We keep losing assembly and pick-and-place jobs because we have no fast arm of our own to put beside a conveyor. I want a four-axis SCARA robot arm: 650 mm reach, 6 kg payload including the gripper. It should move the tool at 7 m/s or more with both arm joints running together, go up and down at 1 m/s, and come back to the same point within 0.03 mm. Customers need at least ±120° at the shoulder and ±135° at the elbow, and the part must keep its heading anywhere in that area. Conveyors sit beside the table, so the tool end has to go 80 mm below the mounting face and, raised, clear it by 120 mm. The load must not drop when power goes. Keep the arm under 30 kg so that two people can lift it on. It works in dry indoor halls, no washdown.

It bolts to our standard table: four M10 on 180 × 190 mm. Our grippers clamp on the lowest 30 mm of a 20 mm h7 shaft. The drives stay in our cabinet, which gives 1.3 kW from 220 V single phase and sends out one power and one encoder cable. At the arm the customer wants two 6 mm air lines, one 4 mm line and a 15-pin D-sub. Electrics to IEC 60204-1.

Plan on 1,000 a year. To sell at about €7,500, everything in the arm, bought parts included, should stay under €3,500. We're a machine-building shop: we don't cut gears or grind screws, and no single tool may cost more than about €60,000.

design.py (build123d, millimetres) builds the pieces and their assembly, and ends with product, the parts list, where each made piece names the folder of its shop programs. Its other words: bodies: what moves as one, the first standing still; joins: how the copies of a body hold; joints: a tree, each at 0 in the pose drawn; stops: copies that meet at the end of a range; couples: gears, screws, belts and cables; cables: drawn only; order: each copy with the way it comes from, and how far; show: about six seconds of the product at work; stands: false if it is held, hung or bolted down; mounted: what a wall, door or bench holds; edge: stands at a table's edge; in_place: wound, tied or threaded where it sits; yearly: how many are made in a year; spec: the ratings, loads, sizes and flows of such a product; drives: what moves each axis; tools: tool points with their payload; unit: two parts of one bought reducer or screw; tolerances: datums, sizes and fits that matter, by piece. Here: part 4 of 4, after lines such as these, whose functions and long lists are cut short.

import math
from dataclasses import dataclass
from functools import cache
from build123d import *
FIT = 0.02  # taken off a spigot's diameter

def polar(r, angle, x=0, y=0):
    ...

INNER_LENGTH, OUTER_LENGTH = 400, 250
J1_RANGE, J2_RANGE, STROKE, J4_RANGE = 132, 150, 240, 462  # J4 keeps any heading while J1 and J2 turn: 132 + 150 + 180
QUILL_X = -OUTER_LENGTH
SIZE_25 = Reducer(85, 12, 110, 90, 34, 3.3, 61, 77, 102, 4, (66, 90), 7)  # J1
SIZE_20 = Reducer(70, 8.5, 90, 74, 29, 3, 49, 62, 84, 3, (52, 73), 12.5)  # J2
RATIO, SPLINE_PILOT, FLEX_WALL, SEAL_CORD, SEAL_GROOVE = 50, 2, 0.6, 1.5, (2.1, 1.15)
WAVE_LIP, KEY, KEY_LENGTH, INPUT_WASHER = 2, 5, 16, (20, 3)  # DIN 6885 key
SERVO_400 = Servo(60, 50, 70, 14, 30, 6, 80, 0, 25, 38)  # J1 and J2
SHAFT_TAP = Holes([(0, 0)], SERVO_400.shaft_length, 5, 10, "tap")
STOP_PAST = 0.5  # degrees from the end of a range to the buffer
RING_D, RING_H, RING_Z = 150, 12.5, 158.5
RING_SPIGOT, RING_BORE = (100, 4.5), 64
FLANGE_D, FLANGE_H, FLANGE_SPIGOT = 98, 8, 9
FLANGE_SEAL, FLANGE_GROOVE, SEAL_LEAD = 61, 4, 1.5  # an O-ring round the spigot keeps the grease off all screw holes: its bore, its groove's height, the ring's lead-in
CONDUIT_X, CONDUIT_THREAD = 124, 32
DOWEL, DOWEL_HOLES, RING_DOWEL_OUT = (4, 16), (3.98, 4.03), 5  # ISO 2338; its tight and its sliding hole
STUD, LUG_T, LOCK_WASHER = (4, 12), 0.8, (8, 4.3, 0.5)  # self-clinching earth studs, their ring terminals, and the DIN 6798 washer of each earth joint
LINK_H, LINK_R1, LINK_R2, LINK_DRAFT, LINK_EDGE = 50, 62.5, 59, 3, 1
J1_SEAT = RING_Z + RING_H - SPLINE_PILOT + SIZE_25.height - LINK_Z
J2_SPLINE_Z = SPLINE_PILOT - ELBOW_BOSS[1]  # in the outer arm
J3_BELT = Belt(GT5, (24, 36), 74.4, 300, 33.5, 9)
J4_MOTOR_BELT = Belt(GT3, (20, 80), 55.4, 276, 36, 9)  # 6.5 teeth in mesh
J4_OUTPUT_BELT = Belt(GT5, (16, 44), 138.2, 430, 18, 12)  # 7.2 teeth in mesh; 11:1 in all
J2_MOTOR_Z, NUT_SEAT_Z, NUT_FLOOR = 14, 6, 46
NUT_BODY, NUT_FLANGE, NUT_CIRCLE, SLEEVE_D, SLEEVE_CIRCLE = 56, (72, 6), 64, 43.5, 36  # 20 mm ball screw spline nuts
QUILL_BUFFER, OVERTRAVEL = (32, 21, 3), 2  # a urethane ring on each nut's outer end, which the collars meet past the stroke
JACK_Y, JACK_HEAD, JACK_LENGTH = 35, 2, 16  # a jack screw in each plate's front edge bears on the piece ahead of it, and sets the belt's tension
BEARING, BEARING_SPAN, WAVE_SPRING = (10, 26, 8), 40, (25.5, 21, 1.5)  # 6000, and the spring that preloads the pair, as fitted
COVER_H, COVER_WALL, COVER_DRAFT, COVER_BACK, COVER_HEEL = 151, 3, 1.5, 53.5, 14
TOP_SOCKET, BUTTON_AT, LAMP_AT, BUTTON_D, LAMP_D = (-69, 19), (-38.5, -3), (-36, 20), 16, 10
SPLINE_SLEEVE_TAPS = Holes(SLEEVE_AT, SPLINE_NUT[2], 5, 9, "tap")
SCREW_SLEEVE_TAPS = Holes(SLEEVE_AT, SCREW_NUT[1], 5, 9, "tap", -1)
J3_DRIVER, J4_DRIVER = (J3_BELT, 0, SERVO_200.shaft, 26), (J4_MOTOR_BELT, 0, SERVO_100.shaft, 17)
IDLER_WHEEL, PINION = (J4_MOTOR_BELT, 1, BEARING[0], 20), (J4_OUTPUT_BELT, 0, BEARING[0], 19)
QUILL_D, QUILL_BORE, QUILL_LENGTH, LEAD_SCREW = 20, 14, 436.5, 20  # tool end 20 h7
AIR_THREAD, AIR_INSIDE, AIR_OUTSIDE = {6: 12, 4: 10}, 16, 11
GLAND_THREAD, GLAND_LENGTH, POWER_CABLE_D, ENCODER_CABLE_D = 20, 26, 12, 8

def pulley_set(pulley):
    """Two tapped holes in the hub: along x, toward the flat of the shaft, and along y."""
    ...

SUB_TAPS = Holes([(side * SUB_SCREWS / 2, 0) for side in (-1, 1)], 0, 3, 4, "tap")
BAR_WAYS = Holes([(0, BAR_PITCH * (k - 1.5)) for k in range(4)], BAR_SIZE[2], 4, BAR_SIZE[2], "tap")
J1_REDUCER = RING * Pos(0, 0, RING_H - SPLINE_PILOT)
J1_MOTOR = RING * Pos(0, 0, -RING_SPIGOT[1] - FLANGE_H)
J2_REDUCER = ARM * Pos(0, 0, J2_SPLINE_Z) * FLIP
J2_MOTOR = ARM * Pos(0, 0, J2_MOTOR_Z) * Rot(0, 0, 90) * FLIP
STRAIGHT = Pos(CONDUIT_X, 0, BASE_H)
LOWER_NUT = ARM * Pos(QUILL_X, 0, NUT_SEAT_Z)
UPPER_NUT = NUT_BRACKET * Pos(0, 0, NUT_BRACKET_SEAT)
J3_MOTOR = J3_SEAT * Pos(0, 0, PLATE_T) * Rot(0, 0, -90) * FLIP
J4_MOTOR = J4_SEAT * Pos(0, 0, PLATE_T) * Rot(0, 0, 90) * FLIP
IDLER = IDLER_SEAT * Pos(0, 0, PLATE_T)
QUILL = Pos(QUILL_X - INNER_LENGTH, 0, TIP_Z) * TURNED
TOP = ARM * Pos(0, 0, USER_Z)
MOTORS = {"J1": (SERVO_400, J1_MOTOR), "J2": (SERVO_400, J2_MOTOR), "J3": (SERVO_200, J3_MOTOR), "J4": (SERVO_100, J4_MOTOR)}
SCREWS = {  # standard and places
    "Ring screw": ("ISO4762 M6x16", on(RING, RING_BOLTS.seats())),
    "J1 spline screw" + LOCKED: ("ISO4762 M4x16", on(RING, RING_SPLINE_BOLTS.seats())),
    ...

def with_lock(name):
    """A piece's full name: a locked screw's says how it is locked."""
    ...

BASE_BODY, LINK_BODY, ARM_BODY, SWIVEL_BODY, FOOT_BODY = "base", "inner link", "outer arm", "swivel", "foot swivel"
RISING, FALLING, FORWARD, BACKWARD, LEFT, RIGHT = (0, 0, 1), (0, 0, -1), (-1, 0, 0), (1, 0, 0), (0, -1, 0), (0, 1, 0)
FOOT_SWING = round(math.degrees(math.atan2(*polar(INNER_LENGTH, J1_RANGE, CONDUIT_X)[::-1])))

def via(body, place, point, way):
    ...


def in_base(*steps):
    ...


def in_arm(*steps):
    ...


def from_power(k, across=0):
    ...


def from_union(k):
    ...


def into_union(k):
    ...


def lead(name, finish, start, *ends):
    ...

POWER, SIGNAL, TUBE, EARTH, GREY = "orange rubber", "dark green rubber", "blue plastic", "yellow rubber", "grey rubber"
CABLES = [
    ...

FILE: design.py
    lead("brake release lead", GREY, from_power(4, -3) + in_base(((76, 13, 89), (0.5, -1, 0)), ((90, -46, 33), (-1, -0.6, -0.8))),
         in_arm(((-117, -25, 129), (-0.7, 0.5, 1)), ((-98, -2, 163), (1, 0.3, 0.4)), ((-66, 1, 167), (1, -0.1, 0))), [via(ARM_BODY, TOP, (*BUTTON_AT, -18), RISING)]),
    lead("lamp lead", GREY, from_power(4, 3) + in_base(((79, 6, 94), (0.6, -1, -0.2)), ((92, -39, 31), (-1, -0.5, -0.8))),
         in_arm(((-119, -22, 128), (-0.4, 1, 0.9)), ((-94, 8, 158), (0.9, 0.4, 0.4)), ((-57, 18, 169), (1, 0.1, 0.2))), [via(ARM_BODY, TOP, (*LAMP_AT, -14), RISING)]),
    lead("air line 1", TUBE, from_union(0) + in_base(((101, -60, 122), (-1, -0.7, -0.7)), ((78, -63, 101), (-0.4, 0, -1)), ((79, -63, 83), (0.5, 0, -1)),
                 ((89, -63, 73), (1, 0, -0.5)), ((124, -62, 67), (1, 0.2, -0.5)), ((135, -59, 54), (0.3, 0.2, -1)), ((132, -54, 36), (-0.7, 0.4, -1))),
         in_arm(((-136, -23, 137), (-0.9, 1, 0.8)), ((-140, -13, 147), (0.1, 0.8, 0.9)), ((-132, -4, 159), (0.9, 0.4, 0.6)), ((-106, -6, 164), (0.8, -0.4, -0.2)),
                ((-90, -15, 168), (1, -0.6, 0.9))), into_union(3)),
    lead("air line 2", TUBE, from_union(1) + in_base(((102, -57, 116), (-1, -0.9, -0.9)), ((88, -62, 101), (-0.8, 0.2, -1)), ((82, -57, 89), (-0.2, 0.6, -1)),
                 ((86, -46, 76), (0.9, 1, -0.8)), ((107, -36, 71), (1, 0.1, 0)), ((133, -40, 60), (0.8, -0.4, -1)), ((133, -50, 28), (-0.8, -0.2, -1))),
         in_arm(((-121, -36, 126), (-1, -0.1, 0)), ((-143, -41, 139), (-0.5, -0.3, 1)), ((-140, -47, 164), (0.8, -0.1, 1)), ((-95, -40, 168), (0.9, 0.4, -0.5)),
                ((-62, -23, 169), (1, 0.5, 1))), into_union(4)),
    lead("air line 3", TUBE, from_union(2) + in_base(((89, -31, 87), FORWARD), ((53, -43, 77), (-0.6, -1, -1)), ((60, -60, 62), (1, -0.5, -0.4)),
                 ((109, -61, 60), (1, 0.4, -0.9)), ((113, -54, 44), (-0.4, 0.4, -1))),
         in_arm(((-115, -22, 130), (-0.8, 0.7, 1)), ((-92, -3, 162), (1, 0, 0.4))), into_union(5)),
]


# ======== Product

def each(name, *numbers):
    """The copies of a piece with these numbers; of a screw with none given, all."""
    name = with_lock(name)
    return [f"{name}-{k}" for k in numbers or range(1, len(SCREWS[name][1]) + 1)]


def one(*names):
    return [name + "-1" for name in names]


def put(copies, way, travel=40):
    return {"put": copies, "from": [round(v, 4) for v in way], "travel": travel}


def group(name, first, *steps):
    return {"group": name, "steps": [{"put": first}, *steps]}


def made(folder, material, finish):
    return {"folder": folder, "material": material, "finish": finish}


def bought(name, material, finish, grams, threads=(), **more):
    return {"bought": name, "material": material, "finish": finish, "grams": grams, "threads": list(threads), **more}


def thread(d, pitch, z0, z1, male=True):
    return [{"male": male, "d": d, "pitch": pitch, "from": [0, 0, z0], "to": [0, 0, z1]}]


def lock_nut(d, pitch, height, material, finish, grams):
    return bought(f"lock nut M{d}x{pitch}", material, finish, grams, thread(d, pitch, 0, height, False))


def motor_pieces(axis, name, stator, rotor, brake, encoder):
    name = f"AC servo motor {name}, absolute encoder, shaft seal, keyed plugs ({axis})"
    pieces = {f"{axis} motor stator": bought(name, "steel", "black paint", stator),
              f"{axis} motor rotor": bought(name, "steel", "steel", rotor, () if brake else SHAFT_TAP.threads()),
              f"{axis} encoder": bought(name, "PBT", "#7a1c1c plastic", encoder),
              f"{axis} motor plug": bought(name, "PA6", "dark grey plastic", 5)}
    return pieces | ({f"{axis} brake": bought(name, "steel", "dark grey paint", brake)} if brake else {})


def motor(axis):
    return one(f"{axis} motor stator", f"{axis} motor rotor", f"{axis} encoder") + each(f"{axis} motor plug", 1, 2) + one(f"{axis} brake") * bool(MOTORS[axis][0].brake)


def reducer_pieces(axis, number, size, grams):
    name = f"strain wave reducer size {number}, {RATIO}:1, with cross-roller bearing and Oldham coupling"
    parts = (("circular spline", size.spline_taps.threads()), ("cross-roller inner ring", ()), ("cross-roller outer ring", size.outer_taps.threads()), ("flexspline", ()), ("wave generator", ()))
    return {f"{axis} {part}": bought(name, "steel", "blackened steel" if part == "circular spline" else "steel", g, taps) for (part, taps), g in zip(parts, grams)} | {
        f"{axis} {face} O-ring": {"bought": f"ORING {inside}x{SEAL_CORD}"} for face, inside in zip(("spline", "output"), size.seals)}


def gear_set(axis):
    return one(f"{axis} circular spline", f"{axis} cross-roller inner ring", f"{axis} cross-roller outer ring", f"{axis} flexspline")


def air_pieces(size, tube):
    name, d = f"push-in bulkhead union for {tube} mm tube", AIR_THREAD[tube]
    return {f"{size} air bulkhead": bought(name, "brass", "nickel", 3 * tube, thread(d, 1, 0, -AIR_INSIDE)),
            f"{size} release ring": bought(name, "acetal", "#2a62d0 plastic", 0.2),
            f"{size} air plug": bought(f"push-in blanking plug {tube} mm", "PBT", "#e6e6e6 plastic", 0.7),
            f"{size} bulkhead nut": lock_nut(d, 1, 3, "brass", "nickel", round(0.12 * d, 1))}


def air_steps(large, small, out):
    back = [-v for v in out]
    return [*(put(each(f"{size} air bulkhead", k) + each(f"{size} release ring", k), out) for size, k in (("Large", large[0]), ("Large", large[1]), ("Small", small))),
            put(each("Large bulkhead nut", *large) + each("Small bulkhead nut", small), back), put(each("Large air plug", *large) + each("Small air plug", small), out)]


def lug_steps(k, out):
    return [put(each(name, k), out, 12) for name in ("Earth lug", "Toothed lock washer", "Earth nut")]


def tie_steps(k, end):
    return [{"put": one(f"{end} spiral wrap"), "in_place": "wound"}, {"put": each("Harness sleeve", k), "in_place": "wound"}, {"put": one(f"{end} cable tie"), "in_place": "tied"}]


def plate_steps(k):
    """The washers are laid on from the sides, under the motors' plugs."""
    numbers = range(4 * k + 1, 4 * k + 5)
    return [*({"put": each("Plate washer", *numbers[first::2]), "path": [[0, 0, 2], [0, side * 30, 0]]} for first, side in enumerate((-1, 1))),
            put(each("Plate screw", *numbers), RISING, 120)]


def looped(belt):
    """An endless belt goes in with its large pulley, and drops slack over the small one's flange while that one's plate stands forward."""
    return {"put": one(belt), "in_place": "wound"}


def input_steps(k, out):
    """The wave generator is held by its hub while the screw draws it on to the shaft's end."""
    return [put(each("Input washer", k), out), put(each("Input screw", k), out)]


def stock_pulley(pulley, grams):
    belt, driven, inside, _ = pulley
    return bought(f"{'' if driven else 'flanged '}timing pulley {belt.profile.name}, {belt.teeth[driven]} teeth, {belt.width} wide, bore {inside}", "aluminium", "aluminium", grams,
                  [tap for holes in pulley_set(pulley) for tap in holes.threads()])


def stock_belt(belt, grams):
    return bought(f"timing belt {belt.profile.name}, {belt.length} long, {belt.width} wide", "rubber", "black rubber", grams)


def sizes(grade, *rounds):
    """Tolerances on round faces, each as (diameter, z) or (diameter, z, x)."""
    return [{"at": [x[0] if x else 0, d / 2, z], "size": grade} for d, z, *x in rounds]


def hinge(name, parent, child, place, **more):
    return {"name": name, "type": "hinge", "on": parent, "moves": child, "at": list(place.position), "axis": RISING, **more}


WHITE, CAST, SHEET, PLATE, ALLOY, STEEL = "#f4f4f4 paint", "aluminium A356", "steel DC01", "mild steel S235", "aluminium 6061-T6", "steel C45"
BLACK_PLASTIC, SCREW_UNIT = "#262626 plastic", "ball screw spline 20 x 20 lead, hollow shaft with both rotary nuts as a matched set"
SWIVEL_UNIT, FOOT_UNIT = (f"swivel conduit fitting {form}, M32, for 28.5 conduit" for form in ("45 deg", "straight"))
URETHANE, WRAP_UNIT = "#b4b6b8 plastic", "spiral wrap for 20 mm bundles"
OFF_LEG = polar(1, COVER_DRAFT)[0], 0, polar(1, COVER_DRAFT)[1]

product = {
    "name": "Four-axis SCARA robot arm, 650 mm reach, 6 kg",
    "yearly": 1000,
    "pieces": {
        "Base": made("base", CAST, WHITE),
        "Base floor": made("base_floor", SHEET, "zinc steel"),
        "Rear panel": made("rear_panel", SHEET, WHITE),
        "Panel gasket": made("panel_gasket", "foam", "black rubber"),
        "Gland plate": made("gland_plate", SHEET, "zinc steel"),
        "Conduit plate": made("conduit_plate", SHEET, WHITE),
        "Harness anchor": made("harness_anchor", SHEET, "zinc steel"),
        "Harness post": made("harness_post", SHEET, "zinc steel"),
        "Stop block": made("stop_block", STEEL, "zinc steel"),
        "Stop buffer": made("stop_buffer", "TPU", URETHANE),
        "Shoulder ring": made("shoulder_ring", STEEL, "blackened steel"),
        "Motor flange": made("motor_flange", ALLOY, "aluminium"),
        "Input washer": made("input_washer", SHEET, "blackened steel"),
        "Encoder board": made("encoder_board", "FR4", "#1d6b3a plastic"),
        "Inner link": made("inner_link", CAST, WHITE),
        "Joint cap": made("joint_cap", "aluminium 5052-H32", WHITE),
        "Stop dog": made("stop_dog", STEEL, "nickel"),
        "Elbow stop block": made("elbow_stop_block", STEEL, "zinc steel"),
        "Elbow buffer": made("elbow_buffer", "TPU", URETHANE),
        "Outer frame": made("outer_frame", CAST, WHITE),
        "Elbow dog": made("elbow_dog", STEEL, "blackened steel"),
        "Belt cover": made("belt_cover", "aluminium 5052-H32", "aluminium"),
        "Guard": made("guard", "ABS", BLACK_PLASTIC),
        "Nut bracket": made("nut_bracket", ALLOY, "aluminium"),
        "Spline nut pulley": made("spline_nut_pulley", ALLOY, "aluminium"),
        "Screw nut pulley": made("screw_nut_pulley", ALLOY, "aluminium"),
        "Lift motor plate": made("lift_motor_plate", PLATE, "zinc steel"),
        "Roll motor plate": made("roll_motor_plate", PLATE, "zinc steel"),
        "Idler plate": made("idler_plate", PLATE, "zinc steel"),
        "Idler housing": made("idler_housing", ALLOY, "aluminium"),
        "Idler shaft": made("idler_shaft", STEEL, "blackened steel"),
        "Stop collar": made("stop_collar", STEEL, "blackened steel"),
        "Conduit bracket": made("conduit_bracket", SHEET, WHITE),
        "Cover": made("cover", "PC-ABS", "#f4f4f4 plastic"),
        "User panel": made("user_panel", SHEET, WHITE),
        **motor_pieces("J1", "400 W 1.27 N m, 6000 rpm", 950, 330, 0, 60),
        **motor_pieces("J2", "400 W 1.27 N m, 6000 rpm", 950, 330, 0, 60),
        **motor_pieces("J3", "200 W 0.64 N m, 6000 rpm, 24 V brake 1.3 N m", 600, 250, 400, 60),
        **motor_pieces("J4", "100 W 0.32 N m, 6000 rpm, 24 V brake 0.32 N m", 340, 120, 200, 35),
        **reducer_pieces("J1", 25, SIZE_25, (225, 330, 440, 150, 165)),
        **reducer_pieces("J2", 20, SIZE_20, (120, 210, 270, 100, 110)),
        "Flange O-ring": {"bought": f"ORING {FLANGE_SEAL}x{SEAL_CORD}"},
        "Motor O-ring": {"bought": f"ORING {SERVO_400.pilot}x{SEAL_CORD}"},
        "Input key": bought(f"parallel key DIN 6885 {KEY}x{KEY}x{KEY_LENGTH}", "steel", "steel", 3),
        "Quill": bought(SCREW_UNIT, "steel", "chrome", 530),
        "Screw nut": bought(SCREW_UNIT, "steel", "steel", 400, SCREW_SLEEVE_TAPS.threads()),
        "Screw nut bearing": bought(SCREW_UNIT, "steel", "steel", 260),
        "Spline nut": bought(SCREW_UNIT, "steel", "steel", 510, SPLINE_SLEEVE_TAPS.threads()),
        "Spline nut bearing": bought(SCREW_UNIT, "steel", "steel", 300),
        "Circlip": bought("circlip DIN 471 20x1.2", "spring steel", "blackened steel", 1.3, flexible=True),
        "Quill buffer": bought("urethane damper washer 32 x 21 x 3, Shore 90 A", "TPU", "black rubber", 1.6),
        "J3 motor pulley": stock_pulley(J3_DRIVER, 38),
        "J4 motor pulley": stock_pulley(J4_DRIVER, 10),
        "Idler pulley": stock_pulley(IDLER_WHEEL, 140),
        "Idler pinion pulley": stock_pulley(PINION, 19),
        "J3 belt": stock_belt(J3_BELT, 11),
        "J4 motor belt": stock_belt(J4_MOTOR_BELT, 6),
        "J4 output belt": stock_belt(J4_OUTPUT_BELT, 21),
        "Tension screw": {"bought": f"ISO4017 M3x{JACK_LENGTH}"},
        "Idler wave spring": bought("bearing preload wave spring washer 25.5 x 21, free height 3, 45 N at 1.5", "spring steel", "blackened steel", 0.5),
        "Idler bearing outer ring": {"bought": "BEARING 6000"},
        "Idler bearing inner ring": {"bought": "BEARING 6000"},
        "Bracket dowel": {"bought": f"ISO2338 {DOWEL[0]}x{DOWEL[1]}"},
        "Ring dowel": {"bought": f"ISO2338 {DOWEL[0]}x{DOWEL[1]}"},
        "Plate washer": {"bought": "ISO7089 M4"},
        "Cover sleeve": bought("knurled press-in compression limiter for M4, 6 x 2.9", "brass", "nickel", 0.2),
        "Clinch nut": {"bought": "CLINCH M4"},
        "Base cable tie": bought("cable tie 4.8 x 200", "PA6", "black plastic", 1),
        "Arm cable tie": bought("cable tie 4.8 x 200", "PA6", "black plastic", 1),
        "Harness sleeve": bought("silicone cushion tape, wound 2 thick", "silicone", "#b8b8b8 plastic", 1.5),
        "Base spiral wrap": bought(WRAP_UNIT, "PA6", "#e6e6e6 plastic", 18, flexible=True),
        "Arm spiral wrap": bought(WRAP_UNIT, "PA6", "#e6e6e6 plastic", 9, flexible=True),
        "Earth stud": {"bought": f"STUD M{STUD[0]}x{STUD[1]}"},
        "Earth bar": bought("earth terminal bar 10 x 8, four M4 ways", "brass", "nickel", 42, BAR_WAYS.threads()),
        "Earth nut": {"bought": "ISO4032 M4"},
        "Toothed lock washer": bought("toothed lock washer DIN 6798 A 4.3", "spring steel", "zinc steel", 0.1),
        "Earth lug": bought("ring terminal M4", "copper", "tin", 0.5),
        "Board standoff": {"bought": "STANDOFF M3x8"},
        "Backup cell": bought("lithium cell ER14505 3.6 V 2.6 Ah", "steel", "#5a3c9c plastic", 19),
        "Cell holder": bought("cell holder 4 x AA, each cell on its own core, with plug lead", "PP", "black plastic", 20),
        "Power connector": bought("plug-in connector 24-pole 400 V 10 A, five keyed plugs", "PA6", "green plastic", 75),
        "Encoder cable gland": bought("cable gland M20x1.5, grips 6 to 12", "PA6", "#e6e6e6 plastic", 10, thread(GLAND_THREAD, 1.5, 0, -9)),
        "Power cable gland": bought("cable gland M20x1.5, grips 10 to 14", "PA6", "#e6e6e6 plastic", 10, thread(GLAND_THREAD, 1.5, 0, -9)),
        "Gland nut": lock_nut(GLAND_THREAD, 1.5, 5, "PA6", "#e6e6e6 plastic", 2),
        "Straight conduit fitting": bought(FOOT_UNIT, "PA6", BLACK_PLASTIC, 19, thread(CONDUIT_THREAD, 1.5, 0, -11)),
        "Straight fitting nut": bought(FOOT_UNIT, "PA6", BLACK_PLASTIC, 26),
        "Swivel socket": bought(SWIVEL_UNIT, "PA6", BLACK_PLASTIC, 18, thread(CONDUIT_THREAD, 1.5, 0, -11)),
        "Swivel elbow": bought(SWIVEL_UNIT, "PA6", BLACK_PLASTIC, 50),
        "Conduit lock nut": lock_nut(CONDUIT_THREAD, 1.5, 6, "brass", "nickel", 15),
        **air_pieces("Large", 6),
        **air_pieces("Small", 4),
        "User socket": bought("D-sub socket DA-15", "steel", "nickel", 12, SUB_TAPS.threads()),
        "Jack screw": bought("D-sub jack screw M3", "brass", "nickel", 1, thread(3, 0.5, 0, -5.5)),
        "Brake release button": bought("flat push button 16 mm, 24 V 2 A", "steel", "dark grey paint", 12, thread(BUTTON_D, 1, 0, -12)),
        "Button nut": lock_nut(BUTTON_D, 1, 3, "brass", "nickel", 2),
        "Status lamp": bought("panel lamp LED 10 mm, 24 V 0.5 W", "PC", "#c87814 plastic", 3, thread(LAMP_D, 0.75, 0, -10)),
        "Lamp nut": lock_nut(LAMP_D, 0.75, 3, "brass", "nickel", 1),
        **{name: {"bought": standard} | ({} if "ISO4762" in standard and not any(word in name.lower() for word in ("stop", "earth")) else {"finish": "zinc steel"}) for name, (standard, _) in SCREWS.items()},
    },
    "bodies": {
        BASE_BODY: one("Base"),
        LINK_BODY: one("Inner link", "Stop dog", "Elbow stop block", "J1 cross-roller outer ring", "J1 flexspline", "J1 output O-ring", "J2 cross-roller outer ring",
                       "J2 flexspline", "J2 output O-ring")
        + each("Joint cap", 1, 2) + each("Elbow buffer", 1, 2) + each("Dog screw") + each("Cap screw") + each("Elbow stop screw") + each("J1 output screw") + each("J2 output screw"),
        ARM_BODY: one("Outer frame", "J2 circular spline", "J2 cross-roller inner ring", "J2 spline O-ring", "Elbow dog", "Belt cover", "Guard", "Spline nut bearing",
                      "Screw nut bearing", "Nut bracket", "Lift motor plate", "Idler plate", "Roll motor plate", "Idler housing", "J3 belt", "J4 motor belt", "J4 output belt",
                      "Idler wave spring", "Harness post", "Arm spiral wrap", "Arm cable tie", "Conduit bracket", "Cover", "User panel", "Swivel socket",
                      "Brake release button", "Button nut", "Status lamp", "Lamp nut")
        + [copy for axis in ("J2", "J3", "J4") for copy in motor(axis) if "rotor" not in copy]
        + [copy for name in ("J2 spline screw", "Belt cover screw", "Guard screw", "Nut flange screw", "Nut bracket screw", "Plate screw", "Belt motor screw", "Idler screw",
                             "Post screw", "Bracket screw", "Cover screw", "User panel screw", "Elbow dog screw") for copy in each(name)]
        + [copy for part in ("air bulkhead", "release ring", "air plug", "bulkhead nut") for copy in each("Large " + part, 3, 4) + each("Small " + part, 2)]
        + each("Motor screw", 5, 6, 7, 8) + each("Bracket dowel", 1, 2) + each("Idler bearing outer ring", 1, 2) + each("Plate washer", *range(1, 13))
        + each("Cover sleeve", *range(1, 9)) + each("Jack screw", 3, 4) + each("Nose screw")
        + each("Tension screw", 1, 2, 3) + [copy for name in ("Earth stud", "Earth lug", "Toothed lock washer", "Earth nut") for copy in each(name, 2, 3)]
        + [f"{name}-2" for name in ("Conduit lock nut", "Harness sleeve", "User socket", "Motor O-ring")],
        "spline nut": one("Spline nut", "Spline nut pulley") + each("Quill buffer", 1) + each("Pulley screw", *range(1, 7)),
        "quill": one("Quill", "Circlip") + each("Stop collar", 1, 2) + each("Collar screw"),
        "screw nut": one("Screw nut", "Screw nut pulley") + each("Quill buffer", 2) + each("Pulley screw", *range(7, 13)),
        **{f"J{k} rotor": one(f"J{k} motor rotor", f"J{k} wave generator") + each("Input key", k) + each("Input washer", k) + each("Input screw", k) for k in (1, 2)},
        "J3 rotor": one("J3 motor rotor", "J3 motor pulley") + each("Set screw", 1, 2),
        "J4 rotor": one("J4 motor rotor", "J4 motor pulley") + each("Set screw", 3, 4),
        "idler": one("Idler shaft", "Idler pulley", "Idler pinion pulley") + each("Set screw", 5, 6, 7, 8) + each("Idler bearing inner ring", 1, 2),
        SWIVEL_BODY: one("Swivel elbow"),
        FOOT_BODY: one("Straight fitting nut"),
    },
    "joins": [
        *([copy, "Base floor-1", "press"] for copy in each("Board standoff", 1, 2, 3, 4)),  # self-clinching, as are the nuts
        *([copy, "Rear panel-1", "press"] for copy in each("Clinch nut", *range(1, 6))),
        *([f"Earth stud-{k}", f"{plate}-1", "press"] for k, plate in enumerate(("Rear panel", "Idler plate", "User panel"), 1)),
        *([f"{tie} cable tie-1", other, "tie"] for k, tie, holder in ((1, "Base", "Harness anchor"), (2, "Arm", "Harness post")) for other in one(holder) + each("Harness sleeve", k)),
        *([f"Harness sleeve-{k}", f"{wrap} spiral wrap-1", "linked"] for k, wrap in enumerate(("Base", "Arm"), 1)),  # tape wound on the wrap's end
        *([copy, "Cover-1", "press"] for copy in each("Cover sleeve", *range(1, 9))),
        *([f"Quill buffer-{k}", f"{nut} nut-1", "glue"] for k, nut in enumerate(("Spline", "Screw"), 1)),
        ["Ring dowel-1", "Base-1", "press"],
        *([copy, "Cell holder-1", "snap"] for copy in each("Backup cell", 1, 2, 3, 4)),
        *([copy, "Outer frame-1", "press"] for copy in each("Bracket dowel", 1, 2)),
        *([copy, "Idler shaft-1", "press"] for copy in each("Idler bearing inner ring", 1, 2)),
        *([copy, "Quill-1", "clamp"] for copy in each("Stop collar", 1, 2) + one("Circlip")),  # the circlip sits in a groove
        *([f"{size} air plug-{k}", f"{size} air bulkhead-{k}", "press"] for size, count in (("Large", 4), ("Small", 2)) for k in range(1, count + 1)),  # gripped by the collet
    ],

    "joints": [
        hinge("J1", BASE_BODY, LINK_BODY, J1_REDUCER, range=[-J1_RANGE, J1_RANGE]),
        hinge("J2", LINK_BODY, ARM_BODY, J2_REDUCER, range=[-J2_RANGE, J2_RANGE]),
        hinge("J4", ARM_BODY, "spline nut", LOWER_NUT, range=[-J4_RANGE, J4_RANGE]),
        {"name": "J3", "type": "slide", "on": "spline nut", "moves": "quill", "at": list(LOWER_NUT.position), "axis": RISING, "range": [-STROKE, 0]},
        hinge("J1 rotor", BASE_BODY, "J1 rotor", J1_MOTOR),
        hinge("J2 rotor", ARM_BODY, "J2 rotor", J2_MOTOR),
        hinge("screw nut", ARM_BODY, "screw nut", UPPER_NUT),
        hinge("J3 rotor", ARM_BODY, "J3 rotor", J3_MOTOR),
        hinge("idler", ARM_BODY, "idler", IDLER),
        hinge("J4 rotor", ARM_BODY, "J4 rotor", J4_MOTOR),
        hinge("swivel", ARM_BODY, SWIVEL_BODY, TOP, range=[-J2_RANGE, J2_RANGE]),  # it has no stops: the conduit keeps it within this
        hinge("foot swivel", BASE_BODY, FOOT_BODY, STRAIGHT, range=[-FOOT_SWING, FOOT_SWING]),  # likewise
    ],
    "stops": [
        *({"joint": joint, "at": side * (end + STOP_PAST), "between": one(dog) + each(buffer, k)} for k, side in ((1, 1), (2, -1))
          for joint, end, dog, buffer in (("J1", J1_RANGE, "Stop dog", "Stop buffer"), ("J2", J2_RANGE, "Elbow dog", "Elbow buffer"))),
        {"joint": "J3", "at": OVERTRAVEL, "between": one("Stop collar", "Quill buffer")},
        {"joint": "J3", "at": -STROKE - OVERTRAVEL, "between": each("Stop collar", 2) + each("Quill buffer", 2)},
    ],
    "couples": [
        {"follows": "J1 rotor", "drive": "J1", "ratio": -RATIO, "between": one("J1 wave generator", "J1 flexspline"), "unit": True},
        {"follows": "J2 rotor", "drive": "J2", "ratio": RATIO, "between": one("J2 wave generator", "J2 flexspline"), "unit": True},
        {"follows": "screw nut", "drive": "J3", "ratio": -360 / LEAD_SCREW, "between": one("Screw nut", "Quill"), "unit": True},
        {"follows": "J3 rotor", "drive": "screw nut", "between": one("J3 motor pulley", "Screw nut pulley"), "belt": "J3 belt-1"},
        {"follows": "idler", "drive": "J4", "between": one("Idler pinion pulley", "Spline nut pulley"), "belt": "J4 output belt-1"},
        {"follows": "J4 rotor", "drive": "idler", "between": one("J4 motor pulley", "Idler pulley"), "belt": "J4 motor belt-1"},
        {"follows": "swivel", "drive": "J2", "ratio": -1, "cable": True},  # the conduit drags its elbow round to point at the base, about along the inner link
        {"follows": "foot swivel", "drive": "J1", "ratio": FOOT_SWING / J1_RANGE, "cable": True},  # and its foot to point at the elbow, about in this ratio
    ],
    "drives": [
        {"joint": "J1", "by": one("J1 motor stator", "J1 motor rotor"), "rated": 50, "peak": 127, "speed": 450},
        {"joint": "J2", "by": one("J2 motor stator", "J2 motor rotor"), "rated": 33, "peak": 73, "speed": 720},
        {"joint": "J3", "by": one("J3 motor stator", "J3 motor rotor"), "rated": 150, "peak": 450, "speed": 1100, "brake": True, "with": "J4"},
        {"joint": "J4", "by": one("J4 motor stator", "J4 motor rotor"), "rated": 3.2, "peak": 8, "speed": 2000, "brake": True},
    ],
    "tools": [{"on": "Quill-1", "at": list(QUILL.position), "payload_kg": 6}],
    "cables": CABLES,
    "order": [
        {"put": one("Base")}, put(one("Ring dowel"), RISING),
        group("J1 input", one("Motor flange"), {"put": one("Flange O-ring"), "in_place": "opened"}, put(each("Motor O-ring", 1), FALLING), put(motor("J1"), FALLING),
              put(each("Motor screw", 1, 2, 3, 4), FALLING, 120), put(each("Input key", 1), BACKWARD, 15), put(one("J1 wave generator"), RISING), *input_steps(1, RISING)),
        group("J1 gear", gear_set("J1"), put(one("J1 spline O-ring"), FALLING), put(one("J1 output O-ring"), RISING)),
        group("shoulder", one("Shoulder ring"), put(["@J1 gear"], RISING), put(each("J1 spline screw"), FALLING), put(["@J1 input"], FALLING, 60), put(each("Flange screw"), FALLING, 130)),
        put(["@shoulder"], RISING, 180), put(each("Ring screw"), RISING, 60),
        put(each("Stop buffer", 1, 2), RISING, 60), put(each("Stop block", 1, 2), RISING, 60), put(each("Stop block screw"), RISING, 60),
        group("floor", one("Base floor"), put(each("Board standoff", 1, 2, 3, 4), FALLING), put(one("Encoder board"), RISING), put(each("Board screw"), RISING),
              put(one("Cell holder", "Power connector", "Harness anchor"), RISING), put(each("Holder screw") + each("Anchor screw"), RISING, 70), put(each("Backup cell", 1, 2, 3, 4), RISING)),
        put(["@floor"], FALLING, 80), put(each("Floor screw"), FALLING),
        group("link", one("Inner link"), put(one("Stop dog"), FALLING), put(each("Dog screw"), FALLING),
              put(each("Elbow buffer", 1, 2), RISING), put(one("Elbow stop block"), RISING), put(each("Elbow stop screw"), RISING)),
        # Each joint's output ring is turned to meet its holes, and the setting pin stands in the joint while the screws are tightened and the encoder is zeroed.
        put(["@link"], RISING, 70), put(each("J1 output screw"), RISING), put(each("Joint cap", 1), RISING), put(each("Cap screw", 1, 2, 3), RISING),
        # Across its lobes J2's wave generator is as wide as the motor's pilot bore, and stays under it: it goes into its gear at the bench, from the toothed side.
        # The motor's keyed shaft is lowered into its hub, and washer and screw follow from below, through the open flexspline.
        group("J2 gear", gear_set("J2"), put(one("J2 wave generator"), RISING), put(one("J2 spline O-ring"), RISING), put(one("J2 output O-ring"), FALLING)),
        group("J2 input", motor("J2"), put(each("Input key", 2), RIGHT, 15)),
        group("idler shaft", one("Idler shaft"), put(each("Idler bearing inner ring", 1) + each("Idler bearing outer ring", 1), FALLING, 70),
              put(each("Idler bearing inner ring", 2) + each("Idler bearing outer ring", 2), RISING)),
        group("idler plate", one("Idler plate"), put(each("Earth stud", 2), FALLING), put(each("Tension screw", 2), FORWARD)),
        group("J4 input", one("Roll motor plate"), put(each("Tension screw", 3), FORWARD), put(motor("J4"), RISING), put(each("Belt motor screw", 5, 6, 7, 8), RISING, 120),
              put(one("J4 motor pulley"), FALLING), put(each("Set screw", 3), RIGHT), put(each("Set screw", 4), FORWARD)),
        # The J4 motor's belt goes on at the bench, and both plates are lowered into the frame together; the other two belts are reached through its hatch.
        # The idler's plate comes fully forward only while the J3 motor's is out, or forward too.
        group("J4 drive", one("Idler housing"), put(one("Idler wave spring"), FALLING, 50), put(["@idler shaft"], FALLING, 50), put(["@idler plate"], FALLING, 70), put(each("Idler screw"), RISING, 50),
              put(one("Idler pulley"), FALLING, 60), put(each("Set screw", 5), BACKWARD), put(each("Set screw", 6), RIGHT),
              put(one("Idler pinion pulley"), FALLING), put(each("Set screw", 7), BACKWARD), put(each("Set screw", 8), LEFT), *lug_steps(2, RISING),
              put(["@J4 input"], BACKWARD), looped("J4 motor belt")),
        group("J3 input", one("Lift motor plate"), put(each("Tension screw", 1), FORWARD), put(motor("J3"), RISING), put(each("Belt motor screw", 1, 2, 3, 4), RISING, 120),
              put(one("J3 motor pulley"), FALLING), put(each("Set screw", 1), LEFT), put(each("Set screw", 2), BACKWARD)),
        # Both nuts are run off the quill on to their maker's transfer tubes, which keep the balls in until the quill pushes them out; the tubes are left out
        group("screw nut", one("Nut bracket"), put(one("Screw nut", "Screw nut bearing"), RISING), put(each("Quill buffer", 2), RISING),
              put(one("Screw nut pulley"), FALLING), put(each("Pulley screw", *range(7, 13)), FALLING)),
        group("arm", one("Outer frame"), put(["@J2 gear"], FALLING), put(each("J2 spline screw"), RISING, 60), put(each("Motor O-ring", 2), RISING, 60),
              put(["@J2 input"], RISING, 110), put(each("Motor screw", 5, 6, 7, 8), RISING, 120), *input_steps(2, FALLING),
              put(one("Elbow dog"), FALLING), put(each("Elbow dog screw"), RISING, 60), put(each("Bracket dowel", 1, 2), RISING),
              put(one("Spline nut", "Spline nut bearing"), RISING, 120), put(each("Nut flange screw", *range(1, 7)), RISING, 70), put(each("Quill buffer", 1), FALLING),
              put(one("Spline nut pulley"), RISING, 60), put(each("Pulley screw", *range(1, 7)), RISING, 60),
              put(["@J4 drive"], RISING, 70), looped("J4 output belt"),
              put(["@screw nut"], RISING, 60), put(each("Nut bracket screw"), RISING), put(["@J3 input"], RISING), looped("J3 belt"),
              put(one("Quill"), FALLING, 420),  # the screw nut is turned by hand as the quill runs in
              put(each("Nut flange screw", *range(7, 13)), RISING),  # now that the quill has set the nut in line
              *plate_steps(0), *plate_steps(1), *plate_steps(2),  # each plate in turn is jacked back to its belt's tension, and tightened
              put(one("Harness post"), RISING), put(each("Post screw"), RISING),
              put(one("Belt cover"), FALLING), put(each("Belt cover screw"), FALLING), put(one("Guard"), FALLING, 100), put(each("Guard screw"), FALLING, 60),
              put(each("Stop collar", 1), FALLING, 60), put(each("Collar screw", 1), BACKWARD),
              put(one("Conduit bracket"), OFF_LEG, 200), put(each("Bracket screw"), OFF_LEG)),
        put(["@arm"], RISING, 100), put(each("J2 output screw"), FALLING), put(each("Joint cap", 2), FALLING), put(each("Cap screw", 4, 5, 6), FALLING),
        # The user panel, the conduit, its foot and all leads are made up on the bench as one harness, which is plugged in and changed as a unit.
        group("user panel", one("User panel"), put(each("Earth stud", 3), RISING), put(one("Swivel socket", "Swivel elbow"), RISING), put(each("Conduit lock nut", 2), FALLING),
              *air_steps((3, 4), 2, RISING), put(each("User socket", 2), FALLING), put(each("Jack screw", 3, 4), RISING),
              put(one("Brake release button", "Status lamp"), RISING), put(one("Button nut", "Lamp nut"), FALLING)),
        group("conduit foot", one("Conduit plate"), put(one("Straight conduit fitting", "Straight fitting nut"), RISING), put(each("Conduit lock nut", 1), FALLING)),
        put(["@user panel"], RISING), put(each("User panel screw"), RISING), *lug_steps(3, FALLING), *tie_steps(2, "Arm"),
        # The conduit's foot is still free: it passes through the cover's window, and the elbow is swivelled to lean forward into it. The cover comes off the same way.
        group("cover", one("Cover"), put(each("Cover sleeve", 1, 2, 3, 4), BACKWARD), put(each("Cover sleeve", 5, 6, 7, 8), RISING)),
        {"put": ["@cover"], "path": [[0, 0, 26], [10.5, 0, 0], [0, 0, 290]]},
        put(each("Cover screw", 1, 2, 3, 4), OFF_LEG), put(each("Cover screw", 5, 6, 7, 8), RISING), put(each("Nose screw"), FORWARD),
        put(each("Stop collar", 2), RISING), put(each("Collar screw", 2), RIGHT), {"put": one("Circlip"), "in_place": "opened"},
        put(["@conduit foot"], RISING), put(each("Conduit plate screw"), RISING, 60),
        # Through the rear window the harness is laid in its bight and tied, and the earth bar is wired.
        *tie_steps(1, "Base"), put(one("Earth bar"), BACKWARD), put(each("Earth lug", *range(4, 8)), BACKWARD), put(each("Toothed lock washer", *range(4, 10)), BACKWARD),
        put(each("Earth bar screw") + each("Earth way screw"), BACKWARD, 50),
        group("cable entry", one("Gland plate"), put(one("Encoder cable gland", "Power cable gland"), BACKWARD), put(each("Gland nut", 1, 2), FORWARD)),
        group("rear panel", one("Rear panel"), put(each("Clinch nut", *range(1, 6)), FORWARD), *air_steps((1, 2), 1, BACKWARD), put(each("User socket", 1), FORWARD),
              put(each("Jack screw", 1, 2), BACKWARD), put(each("Earth stud", 1), BACKWARD), *lug_steps(1, FORWARD), put(each("Toothed lock washer", 10), BACKWARD), put(one("Earth screw"), BACKWARD),
              put(["@cable entry"], BACKWARD), put(each("Gland plate screw"), BACKWARD)),
        put(one("Panel gasket"), BACKWARD), put(["@rear panel"], BACKWARD), put(each("Rear panel screw"), BACKWARD),
    ],
    "show": [
        {"move": {"J1": 30, "J2": 70}, "seconds": 1},
        {"move": {"J3": -STROKE}, "seconds": 0.7},
        {"move": {"J3": 0}, "seconds": 0.7},
        {"move": {"J1": -45, "J2": -85, "J4": 180}, "seconds": 1.4},
        {"move": {"J3": -180, "J4": 270}, "seconds": 0.7},
        {"move": {"J3": 0}, "seconds": 0.6},
        {"move": {"J1": 0, "J2": 0, "J4": 0}, "seconds": 1},
    ],
    "stands": False,
    "mounted": one("Base"),
    "edge": [-1, 0, 90],  # at full stroke the quill reaches 101 under the mounting face
    "tolerances": {  # about the drawn sizes, which makes the bearing seats k6 and H7, and the spigots g6
        "Idler shaft": {"features": sizes("js6", (BEARING[0], BEARING[2] / 2), (BEARING[0], BEARING_SPAN - BEARING[2] / 2))},
        "Idler housing": {"features": sizes("JS7", (BEARING[1], BEARING_SPAN / 2))},
        "Base": {"features": sizes("H7", (RING_SPIGOT[0], RING_Z - 3))},
        "Shoulder ring": {"features": sizes("H7", (SIZE_25.spline_d, RING_H - 1.2), (RING_BORE, 0)) + sizes("js6", (RING_SPIGOT[0] - FIT, -2))},
        "Motor flange": {"features": sizes("H7", (SERVO_400.pilot, FLANGE_H / 2)) + sizes("js6", (RING_BORE - FIT, FLANGE_H + 2))},
        "Inner link": {"features": sizes("H7", (SIZE_25.outer_d, J1_SEAT / 2), (SIZE_20.outer_d, LINK_H - 10, -INNER_LENGTH))},
        "Outer frame": {"features": sizes("H7", (SIZE_20.spline_d, J2_SPLINE_Z - 0.7), (SERVO_400.pilot, J2_MOTOR_Z / 2), (NUT_BODY, 0, QUILL_X))},
    },
    "spec": {"grams": 26000, "volts": 220, "watts": 1300, "size": [878, None, 582]},  # volts and watts are those at the cabinet's inlet
}
